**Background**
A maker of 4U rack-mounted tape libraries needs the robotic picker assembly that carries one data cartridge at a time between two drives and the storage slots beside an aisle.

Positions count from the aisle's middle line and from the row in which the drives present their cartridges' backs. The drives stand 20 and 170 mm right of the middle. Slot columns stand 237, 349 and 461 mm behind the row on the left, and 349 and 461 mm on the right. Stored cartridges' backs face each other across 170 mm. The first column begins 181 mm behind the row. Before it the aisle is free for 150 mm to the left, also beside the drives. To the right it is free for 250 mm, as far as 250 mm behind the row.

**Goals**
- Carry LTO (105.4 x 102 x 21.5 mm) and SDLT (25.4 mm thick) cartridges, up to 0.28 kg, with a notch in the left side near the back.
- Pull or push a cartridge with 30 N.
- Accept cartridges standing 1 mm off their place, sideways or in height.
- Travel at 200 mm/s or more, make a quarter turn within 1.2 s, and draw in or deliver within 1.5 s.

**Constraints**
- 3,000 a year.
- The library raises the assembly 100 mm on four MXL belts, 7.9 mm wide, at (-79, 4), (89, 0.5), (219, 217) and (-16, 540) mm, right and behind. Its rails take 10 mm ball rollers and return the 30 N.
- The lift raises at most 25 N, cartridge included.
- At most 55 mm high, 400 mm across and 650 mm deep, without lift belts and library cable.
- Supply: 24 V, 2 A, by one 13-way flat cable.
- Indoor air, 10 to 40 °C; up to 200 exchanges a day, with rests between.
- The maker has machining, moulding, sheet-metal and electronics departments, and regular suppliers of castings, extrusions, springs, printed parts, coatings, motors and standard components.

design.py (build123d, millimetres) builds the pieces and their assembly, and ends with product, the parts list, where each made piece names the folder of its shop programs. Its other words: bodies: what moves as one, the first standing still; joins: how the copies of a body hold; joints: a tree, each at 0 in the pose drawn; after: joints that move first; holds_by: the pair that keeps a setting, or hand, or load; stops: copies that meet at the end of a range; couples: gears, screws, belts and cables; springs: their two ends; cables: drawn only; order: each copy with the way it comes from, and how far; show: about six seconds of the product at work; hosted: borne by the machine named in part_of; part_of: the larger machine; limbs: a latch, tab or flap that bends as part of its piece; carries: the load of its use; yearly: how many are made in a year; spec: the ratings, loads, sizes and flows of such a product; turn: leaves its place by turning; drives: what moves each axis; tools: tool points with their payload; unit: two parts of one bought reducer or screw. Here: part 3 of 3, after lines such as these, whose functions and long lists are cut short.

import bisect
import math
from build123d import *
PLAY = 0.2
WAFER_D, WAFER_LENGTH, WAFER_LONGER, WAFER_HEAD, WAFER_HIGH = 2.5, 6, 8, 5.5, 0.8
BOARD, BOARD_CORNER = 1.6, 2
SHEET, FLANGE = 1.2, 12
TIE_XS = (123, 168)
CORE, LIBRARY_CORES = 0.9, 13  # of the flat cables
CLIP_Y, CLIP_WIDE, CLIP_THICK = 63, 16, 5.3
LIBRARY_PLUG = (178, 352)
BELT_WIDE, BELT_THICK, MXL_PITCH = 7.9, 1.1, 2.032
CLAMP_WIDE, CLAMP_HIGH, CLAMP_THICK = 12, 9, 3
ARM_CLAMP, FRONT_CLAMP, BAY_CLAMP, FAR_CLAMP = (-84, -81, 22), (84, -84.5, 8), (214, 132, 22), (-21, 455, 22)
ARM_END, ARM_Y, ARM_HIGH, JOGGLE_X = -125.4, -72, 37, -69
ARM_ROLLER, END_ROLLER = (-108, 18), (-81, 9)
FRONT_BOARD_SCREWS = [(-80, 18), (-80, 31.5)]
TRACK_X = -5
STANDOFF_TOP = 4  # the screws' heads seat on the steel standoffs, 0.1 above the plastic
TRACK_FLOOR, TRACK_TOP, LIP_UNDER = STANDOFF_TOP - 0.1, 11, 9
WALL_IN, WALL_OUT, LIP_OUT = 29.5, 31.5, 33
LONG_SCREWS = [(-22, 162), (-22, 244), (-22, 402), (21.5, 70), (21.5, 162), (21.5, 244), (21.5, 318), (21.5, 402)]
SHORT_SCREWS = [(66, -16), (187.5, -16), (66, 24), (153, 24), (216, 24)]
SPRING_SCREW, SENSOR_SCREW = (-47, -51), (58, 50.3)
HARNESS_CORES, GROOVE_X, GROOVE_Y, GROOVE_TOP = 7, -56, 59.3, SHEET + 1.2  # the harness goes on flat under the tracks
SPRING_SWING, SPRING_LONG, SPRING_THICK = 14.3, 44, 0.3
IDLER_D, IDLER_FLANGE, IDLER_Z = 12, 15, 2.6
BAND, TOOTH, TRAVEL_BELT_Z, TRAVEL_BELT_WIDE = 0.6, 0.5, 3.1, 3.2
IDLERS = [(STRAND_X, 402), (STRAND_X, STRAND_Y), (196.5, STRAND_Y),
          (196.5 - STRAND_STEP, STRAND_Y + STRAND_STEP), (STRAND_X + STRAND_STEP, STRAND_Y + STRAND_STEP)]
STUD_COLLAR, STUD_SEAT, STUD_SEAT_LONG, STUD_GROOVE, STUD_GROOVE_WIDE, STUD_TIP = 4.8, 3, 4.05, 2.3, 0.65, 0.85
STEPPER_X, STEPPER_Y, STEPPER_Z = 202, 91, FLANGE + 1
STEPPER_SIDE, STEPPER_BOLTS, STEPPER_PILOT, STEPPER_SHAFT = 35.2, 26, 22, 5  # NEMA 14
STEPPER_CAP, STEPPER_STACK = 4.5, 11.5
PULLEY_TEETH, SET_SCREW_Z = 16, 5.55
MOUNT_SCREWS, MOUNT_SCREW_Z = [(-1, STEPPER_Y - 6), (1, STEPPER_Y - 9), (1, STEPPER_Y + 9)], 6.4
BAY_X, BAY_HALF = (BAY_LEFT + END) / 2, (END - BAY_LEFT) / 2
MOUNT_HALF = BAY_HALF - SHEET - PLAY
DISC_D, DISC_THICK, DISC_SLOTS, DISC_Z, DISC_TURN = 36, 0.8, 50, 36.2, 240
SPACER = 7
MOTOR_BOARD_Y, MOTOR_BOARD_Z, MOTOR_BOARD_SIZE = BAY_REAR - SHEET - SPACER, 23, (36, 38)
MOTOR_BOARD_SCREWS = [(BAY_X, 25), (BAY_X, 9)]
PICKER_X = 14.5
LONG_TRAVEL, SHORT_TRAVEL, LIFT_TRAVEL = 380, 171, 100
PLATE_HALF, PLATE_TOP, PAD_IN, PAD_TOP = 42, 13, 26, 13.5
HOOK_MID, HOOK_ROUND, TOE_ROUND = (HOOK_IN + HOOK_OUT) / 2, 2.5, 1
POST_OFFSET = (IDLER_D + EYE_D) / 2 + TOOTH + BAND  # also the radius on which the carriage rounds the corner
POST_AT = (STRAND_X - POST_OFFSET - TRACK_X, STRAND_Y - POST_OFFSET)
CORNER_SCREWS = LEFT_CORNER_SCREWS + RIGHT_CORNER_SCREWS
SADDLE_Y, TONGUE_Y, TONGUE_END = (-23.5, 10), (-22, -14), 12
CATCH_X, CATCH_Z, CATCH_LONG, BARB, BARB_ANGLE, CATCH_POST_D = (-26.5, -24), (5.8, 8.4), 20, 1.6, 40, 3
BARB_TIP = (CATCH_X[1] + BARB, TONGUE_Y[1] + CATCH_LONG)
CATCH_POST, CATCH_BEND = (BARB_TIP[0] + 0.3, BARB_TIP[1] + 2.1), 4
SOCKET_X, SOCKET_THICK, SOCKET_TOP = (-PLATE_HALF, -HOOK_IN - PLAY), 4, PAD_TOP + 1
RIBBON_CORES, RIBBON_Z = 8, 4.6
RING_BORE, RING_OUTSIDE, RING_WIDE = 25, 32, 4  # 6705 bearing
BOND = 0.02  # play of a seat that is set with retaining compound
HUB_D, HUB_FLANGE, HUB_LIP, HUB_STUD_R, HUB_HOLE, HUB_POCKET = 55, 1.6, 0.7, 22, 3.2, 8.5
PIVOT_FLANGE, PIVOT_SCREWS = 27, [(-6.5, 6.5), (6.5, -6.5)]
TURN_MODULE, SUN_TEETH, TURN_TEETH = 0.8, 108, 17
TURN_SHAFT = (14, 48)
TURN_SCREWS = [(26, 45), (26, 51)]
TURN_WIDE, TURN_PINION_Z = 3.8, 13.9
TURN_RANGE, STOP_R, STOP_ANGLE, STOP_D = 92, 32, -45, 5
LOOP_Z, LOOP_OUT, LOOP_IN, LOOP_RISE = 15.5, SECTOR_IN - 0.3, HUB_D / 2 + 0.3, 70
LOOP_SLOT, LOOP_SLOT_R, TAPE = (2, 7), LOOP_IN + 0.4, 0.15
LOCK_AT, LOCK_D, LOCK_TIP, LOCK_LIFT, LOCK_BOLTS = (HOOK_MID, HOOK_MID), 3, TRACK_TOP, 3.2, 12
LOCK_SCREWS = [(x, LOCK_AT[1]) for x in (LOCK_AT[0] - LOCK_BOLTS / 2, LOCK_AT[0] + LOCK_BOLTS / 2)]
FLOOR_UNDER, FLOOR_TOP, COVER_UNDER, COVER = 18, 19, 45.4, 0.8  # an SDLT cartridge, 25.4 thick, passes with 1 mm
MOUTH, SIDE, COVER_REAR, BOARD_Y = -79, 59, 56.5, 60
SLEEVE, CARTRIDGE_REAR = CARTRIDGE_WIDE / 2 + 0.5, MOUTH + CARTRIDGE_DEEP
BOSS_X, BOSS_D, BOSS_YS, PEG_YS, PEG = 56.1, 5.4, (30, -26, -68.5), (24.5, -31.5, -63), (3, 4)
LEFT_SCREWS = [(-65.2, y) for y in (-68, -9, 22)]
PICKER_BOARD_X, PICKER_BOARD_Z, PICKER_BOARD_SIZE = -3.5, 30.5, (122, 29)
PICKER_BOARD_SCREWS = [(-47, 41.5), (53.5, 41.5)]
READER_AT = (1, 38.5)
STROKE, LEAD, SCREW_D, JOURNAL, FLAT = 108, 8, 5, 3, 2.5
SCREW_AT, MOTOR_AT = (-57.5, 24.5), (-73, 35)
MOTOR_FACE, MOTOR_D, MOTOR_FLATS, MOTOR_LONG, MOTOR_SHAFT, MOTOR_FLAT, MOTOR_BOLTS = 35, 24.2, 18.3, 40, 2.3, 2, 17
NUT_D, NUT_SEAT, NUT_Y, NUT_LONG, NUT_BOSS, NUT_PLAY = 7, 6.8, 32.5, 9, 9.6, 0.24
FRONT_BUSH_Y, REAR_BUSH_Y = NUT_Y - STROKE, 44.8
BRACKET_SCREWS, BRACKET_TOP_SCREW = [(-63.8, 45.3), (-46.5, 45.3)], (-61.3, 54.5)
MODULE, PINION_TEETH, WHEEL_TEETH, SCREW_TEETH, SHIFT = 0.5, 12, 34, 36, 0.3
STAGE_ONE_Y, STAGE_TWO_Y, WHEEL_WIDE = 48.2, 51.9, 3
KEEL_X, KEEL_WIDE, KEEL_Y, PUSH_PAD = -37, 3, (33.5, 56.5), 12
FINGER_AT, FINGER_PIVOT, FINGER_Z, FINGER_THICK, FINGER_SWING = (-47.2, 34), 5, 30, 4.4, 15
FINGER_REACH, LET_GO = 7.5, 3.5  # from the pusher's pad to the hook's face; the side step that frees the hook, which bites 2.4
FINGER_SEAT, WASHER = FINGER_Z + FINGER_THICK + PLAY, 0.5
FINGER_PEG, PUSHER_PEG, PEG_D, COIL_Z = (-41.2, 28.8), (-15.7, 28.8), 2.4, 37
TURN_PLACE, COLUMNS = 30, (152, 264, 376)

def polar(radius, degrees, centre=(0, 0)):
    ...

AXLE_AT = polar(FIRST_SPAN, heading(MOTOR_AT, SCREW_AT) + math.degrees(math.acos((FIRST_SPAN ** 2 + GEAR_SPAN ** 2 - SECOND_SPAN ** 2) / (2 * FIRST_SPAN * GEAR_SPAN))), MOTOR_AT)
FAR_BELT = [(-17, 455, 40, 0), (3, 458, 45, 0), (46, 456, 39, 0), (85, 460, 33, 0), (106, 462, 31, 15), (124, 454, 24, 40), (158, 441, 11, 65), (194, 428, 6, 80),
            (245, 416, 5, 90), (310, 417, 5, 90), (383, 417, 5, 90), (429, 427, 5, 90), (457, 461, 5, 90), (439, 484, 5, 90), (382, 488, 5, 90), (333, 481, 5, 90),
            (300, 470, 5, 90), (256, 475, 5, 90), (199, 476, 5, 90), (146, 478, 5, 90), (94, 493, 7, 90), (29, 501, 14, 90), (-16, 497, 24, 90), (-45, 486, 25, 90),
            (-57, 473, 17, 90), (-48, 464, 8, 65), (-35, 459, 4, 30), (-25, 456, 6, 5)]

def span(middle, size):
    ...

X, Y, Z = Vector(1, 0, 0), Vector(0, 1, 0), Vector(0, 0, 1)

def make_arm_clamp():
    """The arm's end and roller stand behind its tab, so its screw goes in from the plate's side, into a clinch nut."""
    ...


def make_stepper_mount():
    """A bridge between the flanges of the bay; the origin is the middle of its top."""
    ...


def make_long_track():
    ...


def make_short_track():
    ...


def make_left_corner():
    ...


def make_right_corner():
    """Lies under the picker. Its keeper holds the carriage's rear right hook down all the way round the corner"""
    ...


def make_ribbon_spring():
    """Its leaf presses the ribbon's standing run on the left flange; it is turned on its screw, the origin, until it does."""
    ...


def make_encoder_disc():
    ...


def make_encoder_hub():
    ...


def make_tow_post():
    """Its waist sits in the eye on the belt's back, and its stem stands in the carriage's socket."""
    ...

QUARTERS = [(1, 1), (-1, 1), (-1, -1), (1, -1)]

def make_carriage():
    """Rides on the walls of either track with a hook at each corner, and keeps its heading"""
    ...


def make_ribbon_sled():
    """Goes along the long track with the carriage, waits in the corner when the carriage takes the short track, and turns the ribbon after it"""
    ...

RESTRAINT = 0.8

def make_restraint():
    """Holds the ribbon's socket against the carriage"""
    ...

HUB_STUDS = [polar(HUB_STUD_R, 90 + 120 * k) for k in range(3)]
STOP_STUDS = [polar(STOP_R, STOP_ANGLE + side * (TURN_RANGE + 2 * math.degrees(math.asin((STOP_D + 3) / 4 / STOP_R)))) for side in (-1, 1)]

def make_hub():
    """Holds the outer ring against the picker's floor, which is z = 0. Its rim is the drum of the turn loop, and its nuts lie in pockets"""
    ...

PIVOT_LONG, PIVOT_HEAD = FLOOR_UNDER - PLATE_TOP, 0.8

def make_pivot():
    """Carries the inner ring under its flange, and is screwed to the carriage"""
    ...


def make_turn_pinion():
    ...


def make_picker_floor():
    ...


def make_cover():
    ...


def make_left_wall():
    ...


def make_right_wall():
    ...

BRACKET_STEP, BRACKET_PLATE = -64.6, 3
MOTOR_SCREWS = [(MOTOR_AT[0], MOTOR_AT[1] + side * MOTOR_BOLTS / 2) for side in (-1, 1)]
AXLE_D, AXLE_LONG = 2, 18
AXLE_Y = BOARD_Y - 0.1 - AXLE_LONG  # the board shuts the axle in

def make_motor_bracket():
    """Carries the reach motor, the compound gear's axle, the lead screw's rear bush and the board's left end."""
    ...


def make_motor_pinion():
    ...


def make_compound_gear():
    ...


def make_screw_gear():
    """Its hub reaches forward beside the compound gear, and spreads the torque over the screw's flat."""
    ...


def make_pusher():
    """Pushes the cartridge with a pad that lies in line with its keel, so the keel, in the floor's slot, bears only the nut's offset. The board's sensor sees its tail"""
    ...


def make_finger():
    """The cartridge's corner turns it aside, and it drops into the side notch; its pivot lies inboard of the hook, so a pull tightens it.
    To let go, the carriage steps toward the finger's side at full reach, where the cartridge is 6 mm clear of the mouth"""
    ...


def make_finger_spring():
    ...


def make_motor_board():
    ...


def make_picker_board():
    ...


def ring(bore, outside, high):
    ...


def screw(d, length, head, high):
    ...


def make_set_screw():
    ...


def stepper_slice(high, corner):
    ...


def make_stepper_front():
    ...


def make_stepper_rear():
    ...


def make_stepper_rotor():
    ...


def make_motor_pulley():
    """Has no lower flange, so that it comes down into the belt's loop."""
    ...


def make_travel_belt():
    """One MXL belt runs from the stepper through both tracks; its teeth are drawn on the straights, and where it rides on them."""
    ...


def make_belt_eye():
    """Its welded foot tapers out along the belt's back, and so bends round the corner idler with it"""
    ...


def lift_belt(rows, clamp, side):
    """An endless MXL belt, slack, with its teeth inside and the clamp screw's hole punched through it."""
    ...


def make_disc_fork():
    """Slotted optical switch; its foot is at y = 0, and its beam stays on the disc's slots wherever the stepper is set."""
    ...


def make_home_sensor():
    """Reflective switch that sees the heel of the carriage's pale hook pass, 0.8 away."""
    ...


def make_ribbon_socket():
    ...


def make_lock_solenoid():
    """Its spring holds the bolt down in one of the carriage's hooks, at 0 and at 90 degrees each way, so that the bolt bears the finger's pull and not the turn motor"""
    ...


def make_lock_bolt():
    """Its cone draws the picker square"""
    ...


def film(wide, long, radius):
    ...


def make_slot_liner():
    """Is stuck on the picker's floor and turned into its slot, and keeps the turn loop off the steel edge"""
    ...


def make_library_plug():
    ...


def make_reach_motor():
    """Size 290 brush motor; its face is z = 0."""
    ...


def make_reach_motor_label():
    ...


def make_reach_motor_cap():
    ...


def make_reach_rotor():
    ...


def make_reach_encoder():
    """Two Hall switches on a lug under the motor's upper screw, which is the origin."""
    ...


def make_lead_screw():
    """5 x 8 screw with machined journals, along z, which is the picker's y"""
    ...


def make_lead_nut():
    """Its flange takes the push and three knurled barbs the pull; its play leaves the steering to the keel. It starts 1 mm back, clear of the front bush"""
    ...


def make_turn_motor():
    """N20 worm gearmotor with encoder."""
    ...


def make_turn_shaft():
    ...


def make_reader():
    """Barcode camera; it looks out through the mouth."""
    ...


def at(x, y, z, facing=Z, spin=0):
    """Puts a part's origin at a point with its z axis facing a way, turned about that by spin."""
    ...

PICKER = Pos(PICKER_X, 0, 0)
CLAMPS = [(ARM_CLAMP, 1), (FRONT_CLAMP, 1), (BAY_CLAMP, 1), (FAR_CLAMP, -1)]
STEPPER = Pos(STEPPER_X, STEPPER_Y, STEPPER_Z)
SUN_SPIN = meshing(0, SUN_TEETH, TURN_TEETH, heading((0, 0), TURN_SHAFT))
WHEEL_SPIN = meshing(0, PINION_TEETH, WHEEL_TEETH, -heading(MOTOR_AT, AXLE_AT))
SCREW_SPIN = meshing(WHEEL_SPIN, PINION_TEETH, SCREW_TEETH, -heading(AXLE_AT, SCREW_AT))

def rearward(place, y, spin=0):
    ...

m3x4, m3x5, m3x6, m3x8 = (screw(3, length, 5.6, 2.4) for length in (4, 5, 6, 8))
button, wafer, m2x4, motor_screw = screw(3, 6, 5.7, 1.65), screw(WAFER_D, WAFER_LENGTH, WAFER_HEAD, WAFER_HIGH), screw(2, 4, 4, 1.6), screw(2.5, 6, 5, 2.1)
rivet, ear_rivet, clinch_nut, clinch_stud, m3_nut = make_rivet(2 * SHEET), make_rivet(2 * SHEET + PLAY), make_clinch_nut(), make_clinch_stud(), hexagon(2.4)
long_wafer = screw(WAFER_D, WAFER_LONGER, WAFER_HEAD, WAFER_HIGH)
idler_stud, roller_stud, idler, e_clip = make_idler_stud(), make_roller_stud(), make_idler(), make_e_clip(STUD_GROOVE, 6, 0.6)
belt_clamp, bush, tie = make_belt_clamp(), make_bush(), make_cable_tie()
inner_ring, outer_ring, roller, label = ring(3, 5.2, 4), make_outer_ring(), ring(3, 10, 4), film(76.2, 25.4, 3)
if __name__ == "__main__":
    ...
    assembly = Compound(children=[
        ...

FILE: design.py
        Pos(0, 0, 0) * lift_belt(FAR_BELT, *CLAMPS[3]),  # Far lift belt-1
        at(ARM_CLAMP[0] + BELT_THICK, *ARM_CLAMP[1:], X) * make_arm_clamp(),  # Arm clamp-1
        at(ARM_CLAMP[0] + BELT_THICK + CLAMP_THICK, *ARM_CLAMP[1:], X) * m3x8,  # Arm clamp screw-1
        *[at(x + side * BELT_THICK, y, z, X * side) * belt_clamp for (x, y, z), side in CLAMPS[1:]],  # Belt clamp
        *[at(x - side * SHEET, y, z, X * -side) * m3x5 for (x, y, z), side in CLAMPS[1:]],  # Clamp screw
        Pos(*LIBRARY_PLUG, 0) * make_library_plug(),  # Library plug-1

        *[Pos(x, y, SHEET) * idler_stud for x, y in IDLERS],  # Idler stud
        *[Pos(x, y, IDLER_Z) * inner_ring for x, y in IDLERS],  # Idler inner ring
        *[Pos(x, y, IDLER_Z) * outer_ring for x, y in IDLERS],  # Idler outer ring
        *[Pos(x, y, IDLER_Z) * idler for x, y in IDLERS],  # Idler
        *[Pos(x, y, IDLER_Z + STUD_SEAT_LONG) * e_clip for x, y in IDLERS],  # Idler clip
        Pos(0, 0, TRAVEL_BELT_Z) * make_travel_belt(),  # Travel belt-1
        Pos(BAY_X, STEPPER_Y, STEPPER_Z) * make_stepper_mount(),  # Stepper mount-1
        *[at(BAY_X + side * (MOUNT_HALF - SHEET), y, MOUNT_SCREW_Z, X * -side) * clinch_nut for side, y in MOUNT_SCREWS],  # Mount nut
        *[at(BAY_X + side * BAY_HALF, y, MOUNT_SCREW_Z, X * side) * m3x4 for side, y in MOUNT_SCREWS],  # Mount screw
        STEPPER * make_stepper_front(),  # Stepper front cap-1
        STEPPER * Pos(0, 0, STEPPER_CAP) * stepper_slice(STEPPER_STACK, 4.2),  # Stepper stator-1
        STEPPER * Pos(0, 0, STEPPER_CAP + STEPPER_STACK) * make_stepper_rear(),  # Stepper rear cap-1
        STEPPER * make_stepper_rotor(),  # Stepper rotor-1
        STEPPER * at(-STEPPER_SIDE / 2, 0, STEPPER_CAP + STEPPER_STACK / 2, -X) * film(STEPPER_STACK, 25, 0.5),  # Stepper label-1
        *[STEPPER * at(sx * STEPPER_BOLTS / 2, sy * STEPPER_BOLTS / 2, -SHEET, -Z) * screw(3, 5, 5.7, 1.65) for sx, sy in QUARTERS],  # Stepper screw
        at(STEPPER_X, STEPPER_Y, TRAVEL_BELT_Z - PLAY, Z, DISC_TURN) * make_motor_pulley(),  # Motor pulley-1
        at(STEPPER_X, STEPPER_Y, TRAVEL_BELT_Z - PLAY, Z, DISC_TURN) * at(STEPPER_SHAFT / 2 + 3.5, 0, SET_SCREW_Z, X) * make_set_screw(),  # Pulley screw-1
        at(STEPPER_X, STEPPER_Y, DISC_Z) * make_encoder_disc(),  # Encoder disc-1
        at(STEPPER_X, STEPPER_Y, DISC_Z + DISC_THICK, Z, DISC_TURN) * make_encoder_hub(),  # Encoder hub-1
        at(BAY_X, MOTOR_BOARD_Y, MOTOR_BOARD_Z, -Y) * make_motor_board(),  # Motor board-1
        Pos(STEPPER_X, MOTOR_BOARD_Y - BOARD, DISC_Z + DISC_THICK / 2) * make_disc_fork(),  # Disc fork-1
        *[at(x, MOTOR_BOARD_Y - BOARD, z, -Y) * m3x5 for x, z in MOTOR_BOARD_SCREWS],  # Motor board screw

        Pos(0, 0, 0) * make_long_track(),  # Long track-1
        Pos(0, 0, 0) * make_short_track(),  # Short track-1
        Pos(0, 0, 0) * make_left_corner(),  # Left corner-1
        Pos(0, 0, 0) * make_right_corner(),  # Right corner-1
        *[Pos(x, y, STANDOFF_TOP) * m3x4 for x, y in (*LONG_SCREWS, *SHORT_SCREWS, *CORNER_SCREWS)],  # Track screw
        at(*SPRING_SCREW, STANDOFF_TOP, Z, SPRING_SWING) * make_ribbon_spring(),  # Ribbon spring-1
        Pos(*SPRING_SCREW, STANDOFF_TOP + SPRING_THICK) * m3x4,  # Spring screw-1
        Pos(*SENSOR_SCREW, STANDOFF_TOP) * make_home_sensor(),  # Home sensor-1
        Pos(*SENSOR_SCREW, STANDOFF_TOP + 2) * m3x6,  # Sensor screw-1

        Pos(TRACK_X, 0, 0) * make_ribbon_sled(),  # Ribbon sled-1
        PICKER * make_carriage(),  # Carriage-1
        PICKER * Pos(*POST_AT, TRAVEL_BELT_Z) * make_tow_post(),  # Tow post-1
        PICKER * Pos(*POST_AT, TRAVEL_BELT_Z) * make_belt_eye(),  # Belt eye-1
        PICKER * make_ribbon_socket(),  # Ribbon socket-1
        PICKER * make_restraint(),  # Restraint-1
        PICKER * Pos(-HOOK_MID, -HOOK_MID, SOCKET_TOP + RESTRAINT) * long_wafer,  # Restraint screw-1
        PICKER * Pos(0, 0, PLATE_TOP) * make_pivot(),  # Pivot-1
        *[PICKER * at(x, y, TRACK_TOP, -Z) * button for x, y in PIVOT_SCREWS],  # Pivot screw
        PICKER * Pos(0, 0, FLOOR_UNDER - RING_WIDE) * ring(RING_BORE, 28.2, RING_WIDE),  # Turn inner ring-1
        PICKER * Pos(0, 0, FLOOR_UNDER - RING_WIDE) * ring(28.6, RING_OUTSIDE, RING_WIDE),  # Turn outer ring-1
        PICKER * Pos(0, 0, FLOOR_UNDER) * make_hub(),  # Hub-1
        *[PICKER * at(x, y, FLOOR_TOP, -Z) * clinch_stud for x, y in HUB_STUDS],  # Hub stud
        *[PICKER * at(x, y, FLOOR_UNDER - HUB_FLANGE, -Z, 60 * k) * m3_nut for k, (x, y) in enumerate(HUB_STUDS)],  # Hub nut
        *[PICKER * at(x, y, FLOOR_TOP, -Z) * clinch_stud for x, y in STOP_STUDS],  # Stop stud
        PICKER * Pos(*LOCK_AT, FLOOR_TOP) * make_lock_solenoid(),  # Lock solenoid-1
        PICKER * Pos(*LOCK_AT, FLOOR_TOP) * make_lock_bolt(),  # Lock bolt-1
        *[PICKER * at(x, y, FLOOR_UNDER, -Z) * m2x4 for x, y in LOCK_SCREWS],  # Lock screw
        PICKER * Pos(*TURN_SHAFT, FLOOR_TOP) * make_turn_motor(),  # Turn motor-1
        PICKER * at(*TURN_SHAFT, FLOOR_TOP, Z, SUN_SPIN) * make_turn_shaft(),  # Turn shaft-1
        PICKER * at(*TURN_SHAFT, TURN_PINION_Z, Z, SUN_SPIN) * make_turn_pinion(),  # Turn pinion-1
        *[PICKER * at(x, y, FLOOR_UNDER, -Z) * m2x4 for x, y in TURN_SCREWS],  # Turn motor screw

        PICKER * make_picker_floor(),  # Picker floor-1
        PICKER * Pos(*polar(LOOP_SLOT_R, LOOP_RISE), FLOOR_TOP) * Rot(0, 0, LOOP_RISE + 90) * make_slot_liner(),  # Slot liner-1
        PICKER * make_left_wall(),  # Left wall-1
        PICKER * make_right_wall(),  # Right wall-1
        PICKER * make_motor_bracket(),  # Motor bracket-1
        *[PICKER * at(x, y, FLOOR_UNDER, -Z) * wafer for x, y in (*LEFT_SCREWS, *BRACKET_SCREWS, *((BOSS_X, y) for y in BOSS_YS))],  # Floor screw
        PICKER * make_cover(),  # Cover-1
        *[PICKER * Pos(x, y, COVER_UNDER + COVER) * wafer for x, y in (*((side * BOSS_X, y) for side in (-1, 1) for y in BOSS_YS), BRACKET_TOP_SCREW)],  # Cover screw
        PICKER * Pos(-1, -42.5, COVER_UNDER + COVER) * label,  # Label-2
        PICKER * at(PICKER_BOARD_X, BOARD_Y + BOARD, PICKER_BOARD_Z, -Y) * make_picker_board(),  # Picker board-1
        PICKER * Pos(READER_AT[0], BOARD_Y, READER_AT[1]) * make_reader(),  # Barcode reader-1
        *[rearward(place, BOARD_Y + BOARD) * long_wafer for place in PICKER_BOARD_SCREWS],  # Picker board screw

        rearward(MOTOR_AT, MOTOR_FACE) * make_reach_motor(),  # Reach motor-1
        rearward(MOTOR_AT, MOTOR_FACE) * make_reach_motor_cap(),  # Reach motor cap-1
        rearward(MOTOR_AT, MOTOR_FACE) * make_reach_rotor(),  # Reach rotor-1
        rearward(MOTOR_AT, MOTOR_FACE) * make_reach_motor_label(),  # Reach motor label-1
        *[rearward(place, MOTOR_FACE + BRACKET_PLATE + k * WASHER) * motor_screw for k, place in enumerate(MOTOR_SCREWS)],  # Reach motor screw
        rearward(MOTOR_SCREWS[1], MOTOR_FACE + BRACKET_PLATE) * make_reach_encoder(),  # Reach encoder-1
        rearward(MOTOR_AT, 41.6) * ring(MOTOR_SHAFT + 2 * BOND, 11.5, 4),  # Encoder magnet-1
        rearward(MOTOR_AT, STAGE_ONE_Y) * make_motor_pinion(),  # Motor pinion-1
        rearward(AXLE_AT, AXLE_Y) * Cylinder(AXLE_D / 2, AXLE_LONG, align=(Align.CENTER, Align.CENTER, Align.MIN)),  # Gear axle-1
        rearward(AXLE_AT, STAGE_ONE_Y, WHEEL_SPIN) * make_compound_gear(),  # Compound gear-1
        rearward(SCREW_AT, STAGE_TWO_Y, SCREW_SPIN) * make_screw_gear(),  # Screw gear-1
        rearward(SCREW_AT, STAGE_TWO_Y + WHEEL_WIDE, -90) * e_clip,  # Gear clip-1
        rearward(SCREW_AT, 0, SCREW_SPIN) * make_lead_screw(),  # Lead screw-1
        rearward(SCREW_AT, NUT_Y) * make_lead_nut(),  # Lead nut-1
        PICKER * at(SCREW_AT[0], FRONT_BUSH_Y, SCREW_AT[1], -Y) * bush,  # Bush-1
        rearward(SCREW_AT, REAR_BUSH_Y) * bush,  # Bush-2
        PICKER * make_pusher(),  # Pusher-1

        PICKER * make_finger(),  # Finger-1
        PICKER * Pos(*FINGER_AT, FINGER_SEAT) * ring(3.2, 7, WASHER),  # Finger washer-1
        PICKER * Pos(*FINGER_AT, FINGER_SEAT + WASHER) * wafer,  # Finger screw-1
        PICKER * at(FINGER_PEG[0] - PEG_D / 2, FINGER_PEG[1], COIL_Z, X) * make_finger_spring(),  # Finger spring-1
    ])


def copies(name, count):
    return [f"{name}-{k}" for k in range(1, count + 1)]


def put(names, way, travel=20):
    return {"put": names if isinstance(names, list) else [names], "from": list(way), "travel": travel}


def placed(steps):
    """Every copy that a list of steps puts in."""
    return [name for step in steps for name in (placed(step["steps"]) if "group" in step else step["put"]) if name[0] != "@"]


def made(material, finish, *names, **more):
    return {name: {"folder": name.lower().replace(" ", "_"), "material": material, "finish": finish, **more} for name in names}


def bought(what, *names, **more):
    return {name: {"bought": what, **more} for name in names}


def wafer_screws(length, *names):
    thread = {"male": True, "d": WAFER_D, "pitch": -1.1, "from": [0, 0, 0], "to": [0, 0, -length]}
    return bought(f"wafer-head thread-forming screw {WAFER_D} x {length}", *names, finish="zinc steel", material="steel", grams=0.35, threads=[thread])


def tapped(d, pitch, centres, start, end):
    return [{"male": False, "d": d, "pitch": pitch, "from": [*centre, start], "to": [*centre, end]} for centre in centres]


def cable(d, finish, *runs):
    """Each run is a body and the cable's points on it; the cable heads from the point before to the point after."""
    points = [(body, Vector(point)) for body, *row in runs for point in row]
    ways = [points[min(k + 1, len(points) - 1)][1] - points[max(k - 1, 0)][1] for k in range(len(points))]
    return {"d": d, "finish": finish, "through": [[body, list(point), list(way.normalized())] for (body, point), way in zip(points, ways)]}


def on_picker(*points):
    return [(PICKER_X + x, y, z) for x, y, z in points]


def hinge(name, on, place, axis):
    return {"name": name, "type": "hinge", "on": on, "moves": name, "at": list(place), "axis": list(axis)}


# The white cable to the library: x, y, z and its twist
LIBRARY_CABLE = [(186, 115, 20, 0), (182.3, 118.5, 20, 0), (185, 122.5, 20, 0), (192, 122.5, 20, 0), (195, 127, 20.5, 0),
                 (186, 137, 22, 5), (179, 158, 24, 25), (180, 212, 24, 60), (184, 277, 20, 85), (184, 330, 9, 90)]
# The ribbon stands on edge and rolls beside the long track: the bodies that carry it, and its x and y.
UMBILICAL = [("tray", [(-126.4, -90), (-126.6, -76), (-122, -70.9), (-105, -70.9), (-80, -70.9), (-73, -67), (-66.5, -61), (-61.5, -50), (-63.3, -9), (-61.5, CLIP_Y),
                       (-60.5, 160), (-60.5, 229), (-50.5, 240), (-40, 229), (-40.5, 205), (-40.5, 150), (-44, 112), (-54, 72)]),
             ("sled", [(-54.2, 10), (-54.2, -34), (-50.5, -41.8)]), ("carriage", [(PICKER_X + SOCKET_X[0], -44)])]
# From the side clip on, a cambered stainless strip, 7 x 0.06, backs the ribbon. It stays straight under 0.8 N, so the carriage pushes the ribbon back round the sled
BACKING = 0.06
# The turn loop is an 8-way flexible flat cable, 4.5 x 0.15, on edge. It runs inside the sector, doubles back on a radius of 6 and wraps the hub, where it is
# taped down and folded up through the floor
LOOP_THICK, LOOP_PITCH = 0.15, 0.5
LOOP_OUTER = [(SOCKET_X[1], -44.5, 12.2), (-22, -43.5, LOOP_Z - 0.4), *((*polar(LOOP_OUT, angle), LOOP_Z) for angle in range(-100, 101, 20))]
LOOP_INNER = [(*polar(radius, angle), LOOP_Z) for radius, angle in [(LOOP_OUT - 0.3, 137), ((LOOP_OUT + LOOP_IN) / 2, 147), *((LOOP_IN + 0.2, angle) for angle in range(137, LOOP_RISE, -15))]]
LOOP_RISER = [(*polar(LOOP_IN + 0.3, LOOP_RISE), z) for z in (FLOOR_UNDER - 0.4, FLOOR_TOP + 1, FLOOR_TOP + 4)] + [(13, 33, 31), (20, 43, 34), (22, 54, 33.5), (22, 58.8, 36.6)]
# The harness has ten cores. Three end at the home sensor; seven go on flat, under the belt and the ribbon and along the arm, to the front board: x, y, z and twist
HARNESS = [(192.3, 106, 8), (191.5, 100, 6.2), (190, 91, 4.8), (190, 78, 4.5), (187, 65, 6), (177, 61.3, 8.8), *((x, 61.4, 9) for x in TIE_XS[::-1]), (84, 61, 8.4), (71, GROOVE_Y, 4.8)]
FLAT_Z, ARM_RUN_Z = SHEET + 0.55, sum(z for _, z in FRONT_BOARD_SCREWS) / 2
HARNESS_FLAT = [(71, GROOVE_Y, 3.8, 0), *((x, GROOVE_Y, FLAT_Z + lift, 0) for x, lift in [(62, 0.5), (52, 0), (40, 0), (-38, 0), (-46, 0)]), (GROOVE_X + 3, GROOVE_Y - 3, FLAT_Z, 0),
                *((GROOVE_X, y, FLAT_Z, 0) for y in (49, 42, -42, -50)), (-59, -58.2, FLAT_Z, 0), (-66, -61.7, FLAT_Z, 0), (-73, -62.5, FLAT_Z, 0), (-81, -63.5, 2.6, 0),
                (-90, -65, 8, 20), (-100, -67.5, 18, 65), (-111, -70, ARM_RUN_Z - 0.5, 90), (-122, -70.9, ARM_RUN_Z, 90), (-126.6, -76, ARM_RUN_Z, 90), (-126.4, -90, ARM_RUN_Z, 90)]
HOME_LEAD = [(71, GROOVE_Y - 1, 5.2), (67.5, 54, 6.5), (66, 48, 7), (63, 45, 7)]
STEPPER_LEAD = [(213.5, 108.6, 30), (213.5, 109.2, 32.5), (213.5, 107.6, 37), (213.5, 105.6, 43), (213.5, 108.2, 47), (213.5, 110.8, 44), (213.5, 110.8, 40.6)]
REACH_LEAD = [(-68, -7.5, 39), (-64.8, -10.5, 40), (-62, -5, 41), (-61.3, 8, 43.5), (-61.6, 20, 44.4), (-61.6, 33, 44.7), (-59.6, 38.3, 44.7), (-53, 38.8, 44.7),
              (-45, 39.5, 44.3), (-38.5, 45, 42), (-36.5, 53.7, 40.6)]
ENCODER_LEAD = [(-65.5, 41.2, 43.6), (-60, 41, 43.8), (-53, 41, 43.8), (-46, 41.8, 43.5), (-41, 46, 41.5), (-38.8, 53.7, 40)]
TURN_LEAD = [(47.7, 46, 31), (46.7, 47, 36), (43.7, 51.5, 40), (43.2, 56, 40)]
LOCK_LEAD = [(36, 41.2, 36), (35, 47, 38.5), (32, 53.7, 40)]


def abreast(rows, offset):
    """The points that lie at offset beside a cable's middle; a row is a point and the twist there, 0 for level."""
    points = [Vector(row[:3]) for row in rows]
    ways = [(points[min(k + 1, len(points) - 1)] - points[max(k - 1, 0)]).normalized() for k in range(len(points))]
    return [tuple(point + Z.cross(way).normalized().rotate(Axis((0, 0, 0), way), row[3]) * offset) for point, way, row in zip(points, ways, rows)]


def backing_strip():
    stations = [(body, (x, y, RIBBON_Z + RIBBON_CORES * CORE / 2, 0)) for body, run in UMBILICAL for x, y in run]
    stations = stations[[row[1] for _, row in stations].index(CLIP_Y):]
    return cable(BACKING, "stainless steel", *zip((body for body, _ in stations), abreast([row for _, row in stations], (CORE + BACKING) / 2)))


def loop_core(offset):
    outer, inner = (on_picker(*((x, y, z + offset) for x, y, z in run)) for run in (LOOP_OUTER, LOOP_INNER))
    riser = on_picker(*((*polar(offset, LOOP_RISE + 90, (x, y)), z) for x, y, z in LOOP_RISER))
    return cable(LOOP_THICK, "white plastic", ["carriage", *outer], ["picker", *inner, *riser])


def library_core(offset):
    points = [(x - offset * math.sin(math.radians(twist)), y, z + offset * math.cos(math.radians(twist))) for x, y, z, twist in LIBRARY_CABLE]
    return cable(CORE, "white plastic", ["tray", *points], ["library", (LIBRARY_PLUG[0] - offset, LIBRARY_PLUG[1], 1.3)])


TRACK_SCREWS = len(LONG_SCREWS) + len(SHORT_SCREWS)
STANDOFFS = TRACK_SCREWS + len(CORNER_SCREWS) + 2
CORNER = TRACK_X - PICKER_X
ROUND_CORNER = [{"short": CORNER + POST_OFFSET - x, "long": POST_OFFSET - y, "belt eye": -angle} for angle in range(0, 91, 15) for y, x in [polar(POST_OFFSET, angle)]]
ON_LONG_TRACK = {"short": CORNER, "belt eye": -90}
BELT_RATIO = 360 / (PULLEY_TEETH * MXL_PITCH)
STEPPER_NAME, REACH_NAME = "hybrid stepper motor NEMA 14, 20 long, two shaft ends, 1.8 deg, 0.8 A, 0.08 N m", "DC brush motor size 290, 24 V 12 W, 6000 rpm, 15 mN m"
TURN_NAME, SCREW_NAME = "N20 worm gear motor, 24 V 2 W, 95 rpm, 0.07 N m, two Hall channels", "lead screw 5 x 8 with machined ends and a knurled, barbed bronze nut"
# The belt's pitch line, 6.75 from the first three idlers and 6.35 from the last two, is 1373.7 long with the stepper in the middle of its slots.
BELT_NAME = "endless urethane timing belt MXL 012, 676 teeth, with one eye welded on its back"
LOCK_NAME = "shot-bolt solenoid 24 V 2 W, 3.2 mm stroke, sprung out"

BRACKET_STEPS = [
    {"put": ["Tray-1"]},
    put("Ear rivet-1", -X), put("Ear rivet-2", X),
    put(copies("Track standoff", STANDOFFS), -Z), put(copies("Spacer", 2), -Y), put(copies("Spacer screw", 2), Y), put("Clip nut-1", X), put("Strut stud-1", -Z),
    put(copies("Idler stud", 5), Z), put(["Roller stud-3", "Roller stud-4"], Y),
    {"group": "arm", "steps": [{"put": ["Front arm-1"]}, put("Roller stud-1", -Y), put("Roller stud-2", X), put(copies("Front board standoff", 2), X, 8),
                               put("Arm clamp nut-1", -X, 8)]},
    put("@arm", Z), put("Front anchor-1", -Y), put(copies("Rivet", 4), -Y), put("Strut nut-1", Z),
    put("Guide roller-2", X, 8), put("Roller clip-2", -Z, 4), put("Guide roller-1", -Y, 8), put("Roller clip-1", -X, 6),
    put(["Guide roller-3", "Guide roller-4"], Y, 8), put(["Roller clip-3", "Roller clip-4"], -X, 6),
    put("Front board-1", -X), put(copies("Front board screw", 2), -X)]
DRIVE_STEPS = [
    *(step for k in range(1, 6) for step in (
        {"group": f"idler {k}", "steps": [{"put": [f"Idler-{k}"]}, put([f"Idler inner ring-{k}", f"Idler outer ring-{k}"], -Z, 8)]}, put(f"@idler {k}", Z))),
    put(copies("Idler clip", 5), -X, 5),
    {"group": "motor board", "steps": [{"put": ["Motor board-1"]}, put("Disc fork-1", -Y)]},
    put("@motor board", -Y), put(copies("Motor board screw", 2), -Y),
    {"group": "stepper", "steps": [
        {"put": ["Stepper mount-1"]}, put("Mount nut-1", X, 8), put(["Mount nut-2", "Mount nut-3"], -X, 8),
        put(["Stepper front cap-1", "Stepper stator-1", "Stepper rear cap-1", "Stepper rotor-1"], Z), put("Stepper label-1", -X),
        put(copies("Stepper screw", 4), -Z), put("Motor pulley-1", -Z), put("Pulley screw-1", (*polar(1, DISC_TURN), 0), 6),
        put("Encoder disc-1", Z), put("Encoder hub-1", Z)]},
    {"put": ["Travel belt-1", "Belt eye-1"], "in_place": "wound"}, put("Tow post-1", Z),
    # The harness is plugged in and laid on the tray before the stepper and the tracks cover it.
    {"put": ["@stepper"], "path": [[0, -5, 0], [0, 0, 50]]},
    put("Mount screw-1", -X), put(["Mount screw-2", "Mount screw-3"], X),
    put("Long track-1", Z), put("Short track-1", Z), put(copies("Track screw", TRACK_SCREWS), Z)]
TURNTABLE_STEPS = [
    {"put": ["Picker floor-1"]}, put([*copies("Hub stud", 3), *copies("Stop stud", 2)], Z), put("Slot liner-1", Z),
    {"group": "hub", "steps": [{"put": ["Hub-1"]}, put(["Turn inner ring-1", "Turn outer ring-1"], Z), put("Pivot-1", Z)]},
    put("@hub", -Z), put(copies("Hub nut", 3), -Z),
    {"group": "turn motor", "steps": [{"put": ["Turn motor-1", "Turn shaft-1"]}, put("Turn pinion-1", -Z)]},
    put("@turn motor", Y), put(copies("Turn motor screw", 2), -Z),
    put(["Lock solenoid-1", "Lock bolt-1"], Z), put(copies("Lock screw", 2), -Z)]
GEARBOX_STEPS = [
    {"put": ["Motor bracket-1"]}, put("Bush-2", -Y),
    put("Compound gear-1", -Z, 30), put("Gear axle-1", Y),
    {"group": "reach motor", "steps": [{"put": ["Reach motor-1", "Reach motor cap-1", "Reach rotor-1"]}, put("Reach motor label-1", -X),
                                       put("Encoder magnet-1", Y), put("Motor pinion-1", Y)]},
    {"put": ["@reach motor"], "path": [[0, -2.2, 0], [-25, 0, 0]]}, put("Reach encoder-1", Z), put(copies("Reach motor screw", 2), Y)]
PUSHER_STEPS = [{"put": ["Pusher-1"]}, put(["Lead screw-1", "Lead nut-1"], Y, 130), put("Finger-1", Z),
                put("Finger washer-1", Z), put("Finger screw-1", Z), put("Finger spring-1", Z)]
PICKER_STEPS = [
    *TURNTABLE_STEPS,
    {"group": "pusher", "steps": PUSHER_STEPS}, put("@pusher", Z, 30),
    {"group": "left wall", "steps": [{"put": ["Left wall-1"]}, put("Bush-1", Y, 8)]}, {"put": ["@left wall"], "path": [[0, -4, 0], [-25, 0, 0]]},
    {"group": "gearbox", "steps": GEARBOX_STEPS}, put("@gearbox", Y, 70),
    put("Screw gear-1", Y), put("Gear clip-1", -Z, 6),
    put("Right wall-1", Z, 30), put(copies("Floor screw", 8), -Z),
    {"group": "picker board", "steps": [{"put": ["Picker board-1"]}, put("Barcode reader-1", -Y)]},
    put("@picker board", Y), put(copies("Picker board screw", 2), Y),
    put("Cover-1", Z), put(copies("Cover screw", 7), Z), put("Label-2", Z),
    {"group": "carriage", "steps": [{"put": ["Carriage-1"]}, put("Ribbon socket-1", Z), put("Restraint-1", Z), put("Restraint screw-1", Z)]},
    put("@carriage", -Z), put(copies("Pivot screw", 2), -Z)]
CLOSING_STEPS = [
    {"put": ["Arm lift belt-1"], "in_place": "threaded"}, put("Arm clamp-1", X, 4), put("Arm clamp screw-1", X, 10),
    # The picker is lowered onto the post in the open corner, and waits at the end of the short track while the corner is closed.
    {"group": "picker", "steps": PICKER_STEPS}, put("@picker", Z, 50),
    {"group": "corner", "steps": [{"put": ["Left corner-1"]}, put("Ribbon sled-1", Y, 70)]},
    *({**put(name, Z), "aside": {copy: [CORNER + SHORT_TRAVEL, 0, 0] for copy in (*placed(PICKER_STEPS), "Tow post-1", "Belt eye-1")}} for name in (
        "@corner", "Right corner-1", copies("Track screw", TRACK_SCREWS + len(CORNER_SCREWS))[TRACK_SCREWS:], "Ribbon spring-1", "Spring screw-1", "Home sensor-1", "Sensor screw-1")),
    put("Side clip-1", -X), put("Clip screw-1", -X), put("Wear tape-1", -X), put("Label-1", Z),
    {"put": [*copies("Cable tie", 2), "Lead tie-1"], "in_place": "tied"},
    *({"put": [f"{name} lift belt-1"], "in_place": "threaded"} for name in ("Front", "Motor", "Far")),
    *(step for k, (_, side) in enumerate(CLAMPS[1:], 1) for step in (put(f"Belt clamp-{k}", X * side, 4), put(f"Clamp screw-{k}", X * -side, 8))),
    put("Library plug-1", Z)]
ORDER = BRACKET_STEPS + DRIVE_STEPS + CLOSING_STEPS

MOVING = {
    "stepper rotor": ["Stepper rotor-1", "Motor pulley-1", "Pulley screw-1", "Encoder disc-1", "Encoder hub-1"],
    **{f"idler {k}": [f"Idler-{k}", f"Idler outer ring-{k}"] for k in range(1, 6)},
    "sled": ["Ribbon sled-1"],
    "belt eye": ["Belt eye-1"],
    "carriage": ["Carriage-1", "Tow post-1", "Ribbon socket-1", "Restraint-1", "Restraint screw-1", "Pivot-1", *copies("Pivot screw", 2), "Turn inner ring-1"],
    "turn rotor": ["Turn shaft-1", "Turn pinion-1"],
    "lock": ["Lock bolt-1"],
    "reach rotor": ["Reach rotor-1", "Encoder magnet-1", "Motor pinion-1"],
    "compound gear": ["Compound gear-1"],
    "lead screw": ["Lead screw-1", "Screw gear-1", "Gear clip-1"],
    "pusher": ["Pusher-1", "Lead nut-1", "Finger washer-1", "Finger screw-1", "Finger spring-1"],
    "finger": ["Finger-1"]}
TAKEN = ["Library plug-1", *(name for names in MOVING.values() for name in names)]
PICKER_COPIES = [name for name in placed(PICKER_STEPS) if name not in TAKEN]

product = {
    "name": "Tape library cartridge robot",
    "yearly": 3000,
    "part_of": "tape library",
    "pieces": {
        **made("galvanised steel DX51D", "#a9b2b5 metal", "Tray"),
        **made("galvanised steel DX51D", "#c3cacd metal", "Cover"),
        **made("galvanised steel DX51D", "zinc steel", "Front arm", "Front anchor", "Arm clamp", "Stepper mount", "Restraint"),
        **made("galvanised steel DX51D", "#bdb4a6 metal", "Picker floor"),
        **made("galvanised steel DX51D", "zinc steel", "Belt clamp", threads=tapped(3, 0.5, [(0, 0)], 0, CLAMP_THICK)),
        **made("stainless spring steel 301", "stainless steel", "Ribbon spring"),
        **made("stainless steel 304", "#dcd8cc metal", "Encoder disc"),
        **made("stainless steel 304", "stainless steel", "Finger spring"),
        **made("stainless steel 304", "stainless steel", "Idler stud", "Roller stud", set=True),
        **made("stainless steel 304", "stainless steel", "Tow post"),
        **made("aluminium 6061-T6", "aluminium", "Idler", "Hub"),
        **made("aluminium 6061-T6", "aluminium", "Pivot", threads=tapped(3, 0.5, PIVOT_SCREWS, 0, PIVOT_LONG + PIVOT_HEAD)),
        **made("PC", "#262626 plastic", "Long track", "Short track", "Left corner", "Right corner", "Side clip", "Left wall"),
        **made("PC", "#d8d2c0 plastic", "Right wall"),
        **made("PC", "#55565a plastic", "Motor bracket"),
        **made("acetal (POM)", "#262626 plastic", "Ribbon sled", "Finger", "Screw gear"),
        **made("acetal (POM)", "#b4b4ae plastic", "Carriage", "Pusher"),  # pale, for the reflective sensors
        **made("PA6", "#262626 plastic", "Compound gear", "Encoder hub"),
        **made("brass C360", "brass", "Motor pinion", "Turn pinion"),
        **made("FR4", "green", "Front board", "Motor board", "Picker board"),

        **bought("RIVET 3x2.4", "Rivet"), **bought("RIVET 3x2.6", "Ear rivet"),
        **bought("STANDOFF M3x3", "Front board standoff"), **bought("STANDOFF M3x4", "Track standoff"),
        **bought("hexagon spacer M3 x 7", "Spacer", finish="zinc steel", material="steel", grams=1, threads=tapped(3, 0.5, [(0, 0)], 0, SPACER)),
        **bought("CLINCH M3", "Clip nut", "Mount nut", "Arm clamp nut"), **bought("STUD M3x5", "Hub stud", "Stop stud", "Strut stud"),
        **bought("ISO4032 M3", "Hub nut", "Strut nut"), **bought("ISO4026 M3x4", "Pulley screw"), **bought("ISO7089 M3", "Finger washer"),
        **bought("ISO7045 M3x4", "Track screw", "Spring screw", "Mount screw", "Spacer screw"), **bought("ISO7045 M3x5", "Front board screw", "Motor board screw", "Clamp screw"),
        **bought("ISO7045 M3x6", "Sensor screw"), **bought("ISO7045 M3x8", "Clip screw", "Arm clamp screw"),
        **bought("ISO7380 M3x5", "Stepper screw"), **bought("ISO7380 M3x6", "Pivot screw"),
        **bought("ISO7045 M2x4", "Turn motor screw", "Lock screw"), **bought("ISO7045 M2.5x6", "Reach motor screw"),
        **wafer_screws(WAFER_LENGTH, "Floor screw", "Cover screw", "Finger screw"), **wafer_screws(WAFER_LONGER, "Picker board screw", "Restraint screw"),
        **bought("DIN6799 2.3", "Idler clip", "Roller clip", "Gear clip"), **bought("ISO2338 2x18", "Gear axle"),
        **bought("BEARING 623", "Idler inner ring", "Idler outer ring", "Guide roller"),
        **bought("thin-section ball bearing 6705 25 x 32 x 4", "Turn inner ring", "Turn outer ring", finish="steel", material="steel", grams=3.6),
        **bought("flanged plain bearing 3 x 4.5 x 3", "Bush", finish="bronze", material="sintered bronze", grams=0.25),

        **bought(STEPPER_NAME, "Stepper front cap", finish="aluminium", grams=15,
                 threads=tapped(3, 0.5, [(sx * STEPPER_BOLTS / 2, sy * STEPPER_BOLTS / 2) for sx, sy in QUARTERS], 0, STEPPER_CAP)),
        **bought(STEPPER_NAME, "Stepper stator", finish="black paint", grams=75),
        **bought(STEPPER_NAME, "Stepper rear cap", finish="aluminium", grams=13),
        **bought(STEPPER_NAME, "Stepper rotor", finish="steel", grams=6),
        **bought("timing pulley 16 MXL 012, bore 5", "Motor pulley", finish="aluminium", material="aluminium", grams=2,
                 threads=[{"male": False, "d": 3, "pitch": 0.5, "from": [2, 0, SET_SCREW_Z], "to": [6.5, 0, SET_SCREW_Z]}]),
        **bought(BELT_NAME, "Travel belt", finish="#9a9c98 rubber", material="rubber", grams=3.5),
        **bought(BELT_NAME, "Belt eye", finish="#9a9c98 rubber", material="rubber", grams=0.08),
        **bought("timing belt MXL 031, 908 long", "Arm lift belt", finish="black rubber", material="rubber", grams=10),
        **bought("timing belt MXL 031, 593 long", "Front lift belt", finish="black rubber", material="rubber", grams=6.5),
        **bought("timing belt MXL 031, 341 long", "Motor lift belt", finish="black rubber", material="rubber", grams=4),
        **bought("timing belt MXL 031, 1128 long", "Far lift belt", finish="black rubber", material="rubber", grams=12),
        **bought(REACH_NAME, "Reach motor", finish="#d9d2a4 metal", grams=62, threads=tapped(2.5, 0.45, [(0, side * MOTOR_BOLTS / 2) for side in (-1, 1)], 0, -4)),
        **bought(REACH_NAME, "Reach motor cap", finish="black plastic", grams=2),
        **bought(REACH_NAME, "Reach rotor", finish="steel", grams=2),
        **bought("two-channel Hall encoder 5 V", "Reach encoder", finish="black plastic", grams=0.3),
        **bought("ferrite ring magnet 11.5 x 4, 12 poles", "Encoder magnet", finish="#3a3432 plastic", grams=1.8),
        **bought(SCREW_NAME, "Lead screw", finish="blackened steel", material="steel", grams=18),
        **bought(SCREW_NAME, "Lead nut", finish="bronze", material="phosphor bronze", grams=1.4),
        **bought(TURN_NAME, "Turn motor", finish="steel", grams=18, threads=tapped(2, 0.4, [(x - TURN_SHAFT[0], y - TURN_SHAFT[1]) for x, y in TURN_SCREWS], 0, 4.5)),
        **bought(TURN_NAME, "Turn shaft", finish="steel", grams=0.8),
        **bought(LOCK_NAME, "Lock solenoid", finish="zinc steel", grams=8, threads=tapped(2, 0.4, [(x, 0) for x in span(0, LOCK_BOLTS)], 0, 3.5)),
        **bought(LOCK_NAME, "Lock bolt", finish="steel", grams=2.2),
        **bought("barcode camera module 5 V 0.4 W", "Barcode reader", finish="black plastic", grams=2),
        **bought("slotted optical switch 5 V", "Disc fork", finish="black plastic", grams=0.2),
        **bought("reflective optical switch 5 V", "Home sensor", finish="black plastic", grams=0.6),
        **bought("8-way flat cable connector", "Ribbon socket", finish="white plastic", grams=0.4),
        **bought(f"{LIBRARY_CORES}-way flat cable plug", "Library plug", finish="white plastic", grams=0.3),
        **bought("cable tie 2.5 mm", "Cable tie", "Lead tie", finish="white plastic", material="PA6", grams=0.1),
        **bought("adhesive label 3 x 1 inch", "Label", finish="white plastic", material="PET", grams=0.4),
        **bought("adhesive rating label", "Stepper label", "Reach motor label", finish="white plastic", material="PET", grams=0.07),
        **bought("polyester edge tape 6 mm", "Slot liner", finish="#d5d3cf plastic", material="PET", grams=0.02),
        **bought("polyester slip tape 9 mm", "Wear tape", finish="#d5d3cf plastic", material="PET", grams=0.07)},

    "bodies": {"library": ["Library plug-1"], "tray": [name for name in placed(ORDER) if name not in TAKEN + PICKER_COPIES], "picker": PICKER_COPIES, **MOVING},
    # Glue on a bearing, a pinion, the magnet or the encoder hub is retaining compound. Screws in metal threads have a nylon patch: liquid locker would craze the polycarbonate.
    # The pressed bushes are shut in by their flanges, and the pressed nut is barbed.
    "joins": [
        *([name, "Tray-1", "stake"] for name in (*copies("Idler stud", 5), "Roller stud-3", "Roller stud-4")),
        *([name, "Front arm-1", "stake"] for name in copies("Roller stud", 2)),
        *([f"Idler outer ring-{k}", f"Idler-{k}", "glue"] for k in range(1, 6)),
        ["Turn outer ring-1", "Hub-1", "glue"], ["Turn inner ring-1", "Pivot-1", "glue"],
        *([name, "Tray-1", "press"] for name in (*copies("Track standoff", STANDOFFS), "Strut stud-1")),
        *([name, "Front arm-1", "press"] for name in copies("Front board standoff", 2)),
        *([name, "Picker floor-1", "press"] for name in (*copies("Hub stud", 3), *copies("Stop stud", 2))),
        *([name, "Tray-1", "tie"] for name in (*copies("Cable tie", 2), "Lead tie-1")),
        ["Label-1", "Tray-1", "glue"], ["Wear tape-1", "Tray-1", "glue"], ["Label-2", "Cover-1", "glue"], ["Slot liner-1", "Picker floor-1", "glue"],
        ["Stepper label-1", "Stepper stator-1", "glue"], ["Reach motor label-1", "Reach motor-1", "glue"],
        ["Encoder hub-1", "Stepper rotor-1", "glue"], ["Encoder disc-1", "Encoder hub-1", "glue"],
        ["Disc fork-1", "Motor board-1", "solder"], ["Barcode reader-1", "Picker board-1", "solder"],
        ["Turn pinion-1", "Turn shaft-1", "glue"], ["Motor pinion-1", "Reach rotor-1", "glue"], ["Encoder magnet-1", "Reach rotor-1", "glue"],
        ["Bush-1", "Left wall-1", "press"], ["Bush-2", "Motor bracket-1", "press"], ["Lead nut-1", "Pusher-1", "press"]],
    # Long and short are two stretches of one path, and short is really guided by the tray's tracks once it has left the sled
    # The post takes the carriage from one to the other on a quarter circle, and the belt turns its eye on the post as it does. The reach works only on the straights, with the lock down.
    "joints": [
        {"name": "lift", "type": "slide", "on": "library", "moves": "tray", "at": [ARM_ROLLER[0], ARM_Y, ARM_ROLLER[1]], "axis": [0, 0, 1],
         "range": [0, LIFT_TRAVEL], "hosted": True},
        {"name": "long", "type": "slide", "on": "tray", "moves": "sled", "at": [TRACK_X - WALL_OUT, -10, TRACK_TOP], "axis": [0, 1, 0],
         "range": [0, LONG_TRAVEL], "after": {**ON_LONG_TRACK, "catch": CATCH_BEND}},
        {"name": "short", "type": "slide", "on": "sled", "moves": "carriage", "at": [PICKER_X, sum(TONGUE_Y) / 2, TRACK_TOP - 1],
         "axis": [1, 0, 0], "range": [CORNER, CORNER + SHORT_TRAVEL]},
        {"name": "turn", "type": "hinge", "on": "carriage", "moves": "picker", "at": [PICKER_X, 0, FLOOR_UNDER - RING_WIDE / 2],
         "axis": [0, 0, 1], "range": [-TURN_RANGE, TURN_RANGE], "after": {**ON_LONG_TRACK, "long": TURN_PLACE, "lock": LOCK_LIFT}},
        {"name": "lock", "type": "slide", "on": "picker", "moves": "lock", "at": [PICKER_X + LOCK_AT[0], LOCK_AT[1], FLOOR_TOP + 2], "axis": [0, 0, 1], "range": [0, LOCK_LIFT]},
        {**hinge("belt eye", "carriage", (PICKER_X + POST_AT[0], POST_AT[1], TRAVEL_BELT_Z + TRAVEL_BELT_WIDE / 2), Z), "range": [-90, 0], "after": {"short": CORNER}, "holds_by": "load"},
        {"name": "reach", "type": "slide", "on": "picker", "moves": "pusher", "at": [PICKER_X + SCREW_AT[0], NUT_Y, SCREW_AT[1]], "axis": [0, -1, 0], "range": [0, STROKE]},
        {**hinge("finger", "pusher", (PICKER_X + FINGER_AT[0], FINGER_AT[1], FINGER_Z + 2), -Z), "range": [0, FINGER_SWING], "holds_by": "load"},  # the cartridge opens it
        hinge("stepper rotor", "tray", (STEPPER_X, STEPPER_Y, STEPPER_Z + 10), Z),
        *(hinge(f"idler {k}", "tray", (*place, IDLER_Z + 2), Z) for k, place in enumerate(IDLERS, 1)),
        hinge("turn rotor", "picker", (PICKER_X + TURN_SHAFT[0], TURN_SHAFT[1], FLOOR_TOP + 4), Z),
        *(hinge(name, "picker", (PICKER_X + x, y, z), Y) for name, (x, z), y in [
            ("reach rotor", MOTOR_AT, MOTOR_FACE - 10), ("compound gear", AXLE_AT, STAGE_TWO_Y), ("lead screw", SCREW_AT, REAR_BUSH_Y + 1)])],
    "stops": [
        {"joint": "long", "at": 0, "between": ["Ribbon sled-1", "Left corner-1"]},
        {"joint": "long", "at": LONG_TRAVEL, "between": ["Carriage-1", "Long track-1"]},
        {"joint": "short", "at": CORNER, "between": ["Carriage-1", "Ribbon sled-1"]},
        {"joint": "short", "at": CORNER + SHORT_TRAVEL, "between": ["Carriage-1", "Short track-1"]},
        *({"joint": "turn", "at": side * TURN_RANGE, "between": [f"Stop stud-{k}", "Carriage-1"]} for k, side in [(1, 1), (2, -1)]),
        *({"joint": "lock", "at": lift, "between": ["Lock bolt-1", "Lock solenoid-1"]} for lift in (0, LOCK_LIFT)),
        {"joint": "reach", "at": 0, "between": ["Pusher-1", "Picker floor-1"]},
        {"joint": "reach", "at": STROKE, "between": ["Pusher-1", "Left wall-1"]},
        {"joint": "finger", "at": 0, "between": ["Finger-1", "Pusher-1"]}],
    "couples": [
        {"follows": "stepper rotor", "drive": "short", "ratio": BELT_RATIO, "between": ["Motor pulley-1", "Tow post-1"], "belt": "Travel belt-1"},
        {"follows": "stepper rotor", "drive": "long", "ratio": -BELT_RATIO, "between": ["Motor pulley-1", "Tow post-1"], "belt": "Travel belt-1"},
        *({"follows": f"idler {k}", "drive": "stepper rotor", "between": [f"Idler-{k}", "Motor pulley-1"], "belt": "Travel belt-1", "crossed": k > 3} for k in range(1, 6)),
        {"follows": "turn rotor", "drive": "turn", "ratio": SUN_TEETH / TURN_TEETH, "between": ["Turn pinion-1", "Carriage-1"]},
        {"follows": "lead screw", "drive": "reach", "ratio": 360 / LEAD, "between": ["Lead screw-1", "Lead nut-1"], "unit": True},
        {"follows": "compound gear", "drive": "lead screw", "ratio": -SCREW_TEETH / PINION_TEETH, "between": ["Compound gear-1", "Screw gear-1"]},
        {"follows": "reach rotor", "drive": "compound gear", "ratio": -WHEEL_TEETH / PINION_TEETH, "between": ["Motor pinion-1", "Compound gear-1"]}],
    "limbs": [{"name": "catch", "of": "Ribbon sled-1", "box": [[CATCH_X[0] - 0.5, TONGUE_Y[1] + 0.1, CATCH_Z[0] - 0.1], [BARB_TIP[0] + 0.5, BARB_TIP[1] + 3, CATCH_Z[1] + 0.1]],
               "at": [sum(CATCH_X) / 2, TONGUE_Y[1], sum(CATCH_Z) / 2], "axis": [0, 0, 1], "range": [0, CATCH_BEND]}],
    "springs": [{"copy": "Finger spring-1", "from": ["finger", [PICKER_X + FINGER_PEG[0] - PEG_D / 2, FINGER_PEG[1], COIL_Z]],
                 "to": ["pusher", [PICKER_X + PUSHER_PEG[0] + PEG_D / 2, PUSHER_PEG[1], COIL_Z]]}],
    # One stepper drives long and short in turn, by one belt and one post
    "drives": [
        {"joint": "long", "by": ["Stepper stator-1", "Stepper rotor-1"], "rated": 11, "peak": 15, "speed": 250, "with": "short"},
        {"joint": "short", "by": ["Stepper stator-1", "Stepper rotor-1"], "rated": 11, "peak": 15, "speed": 250, "with": "long"},
        {"joint": "turn", "by": ["Turn motor-1", "Turn shaft-1"], "rated": 0.4, "peak": 0.8, "speed": 90},
        {"joint": "lock", "by": ["Lock solenoid-1", "Lock bolt-1"], "rated": 1, "peak": 2, "speed": 100},
        {"joint": "reach", "by": ["Reach motor-1", "Reach rotor-1"], "rated": 45, "peak": 60, "speed": 94}],
    "carries": [{"on": ["Picker floor-1"], "newtons": 2.8}],
    "tools": [{"on": "Pusher-1", "at": [PICKER_X + KEEL_X, CARTRIDGE_REAR, SCREW_AT[1]], "payload_kg": 0.28}],
    # Rails: 24 V, 2 A from the library, by the white cable to the motor board, the harness to the front board, and the ribbon and the turn loop to the picker board;
    #   TX and RX go the same way. 5 V, 0.1 A from a regulator on the motor board, and 5 V, 0.5 A from a converter on the picker board. The library's door switch cuts the 24 V.
    # Stepper: two DRV8871 on the motor board, 0.8 A a phase, four leads. Disc fork: on that board. Home sensor: three cores of the harness to a transistor on that board.
    # Reach motor and its encoder: a DRV8871 (0.64 A) and the controller on the picker board, red and black leads and a four-core lead.
    # Turn motor and its encoder: a DRV8871 (0.16 A) and the same controller, red and black leads and a four-core lead. Turn lock: a MOSFET (0.08 A) on that board, two leads.
    # Barcode reader and pusher sensor: on the picker board. Height sensor: on the front board, by the harness and the white cable. The lift's motor stays in the library.
    # Flat cables are drawn core by core, and each encoder's four-core lead as one
    "cables": [
        *(library_core((k - (LIBRARY_CORES - 1) / 2) * CORE) for k in range(LIBRARY_CORES)),
        *(cable(CORE, "#c9ccc8 plastic", *([body, *((x, y, RIBBON_Z + (k + 0.5) * CORE) for x, y in run)] for body, run in UMBILICAL)) for k in range(RIBBON_CORES)),
        backing_strip(),
        *(loop_core((k - (RIBBON_CORES - 1) / 2) * LOOP_PITCH) for k in range(RIBBON_CORES)),
        cable(4.5, "#3c3d3f plastic", ["tray", *HARNESS]),
        *(cable(CORE, "#c9ccc8 plastic", ["tray", *abreast(HARNESS_FLAT, (k - (HARNESS_CORES - 1) / 2) * CORE)]) for k in range(HARNESS_CORES)),
        *(cable(CORE, "#c9ccc8 plastic", ["tray", *((x, y, z + k * CORE) for x, y, z in HOME_LEAD)]) for k in range(3)),
        *(cable(0.8, f"{colour} plastic", ["tray", *((x + k, y, z) for x, y, z in STEPPER_LEAD)]) for k, colour in enumerate(["red", "blue", "green", "black"])),
        *(cable(1.1, finish, ["picker", *on_picker(*((x, y, z - drop) for x, y, z in REACH_LEAD))]) for finish, drop in [("#c8283c plastic", 0), ("black plastic", 1.2)]),
        cable(1.3, "black plastic", ["picker", *on_picker(*ENCODER_LEAD)]),
        *(cable(1.1, f"{colour} plastic", ["picker", *on_picker(*((x - 1.2 * k, y, z) for x, y, z in TURN_LEAD))]) for k, colour in enumerate(["red", "black", "grey"])),
        *(cable(CORE, "blue plastic", ["picker", *on_picker(*((x + k, y, z) for x, y, z in LOCK_LEAD))]) for k in range(2))],
    "order": ORDER,
    "show": [
        {"move": {"short": CORNER + SHORT_TRAVEL}, "seconds": 0.7}, {"move": {"reach": STROKE}, "seconds": 1.2}, {"move": {"reach": 0}, "seconds": 1.2},
        {"move": {**ROUND_CORNER[0], "catch": CATCH_BEND}, "seconds": 0.7}, *({"move": pose, "seconds": 0.04, "steady": True} for pose in ROUND_CORNER[1:]),
        {"move": {"long": TURN_PLACE, "lock": LOCK_LIFT}, "seconds": 0.2}, {"move": {"turn": 90, "catch": 0}, "seconds": 1}, {"move": {"lock": 0}, "seconds": 0.1},
        {"move": {"long": COLUMNS[1], "lift": 60}, "seconds": 1},
        {"move": {"reach": STROKE}, "seconds": 1.2}, {"move": {"long": COLUMNS[1] - LET_GO}, "seconds": 0.2}, {"move": {"reach": 0}, "seconds": 1.2}],
    "spec": {"grams": 2000, "volts": 24,
             "loads": [{"joint": "reach", "newtons": 30}, {"on": "Finger-1", "newtons": 30, "way": [0, -1, 0], "at": [PICKER_X - SLEEVE + 1.5, CARTRIDGE_REAR - FINGER_REACH, FINGER_Z + 2]},
                       {"on": "Guide roller-2", "newtons": 30, "way": [0, -1, 0]}]}}
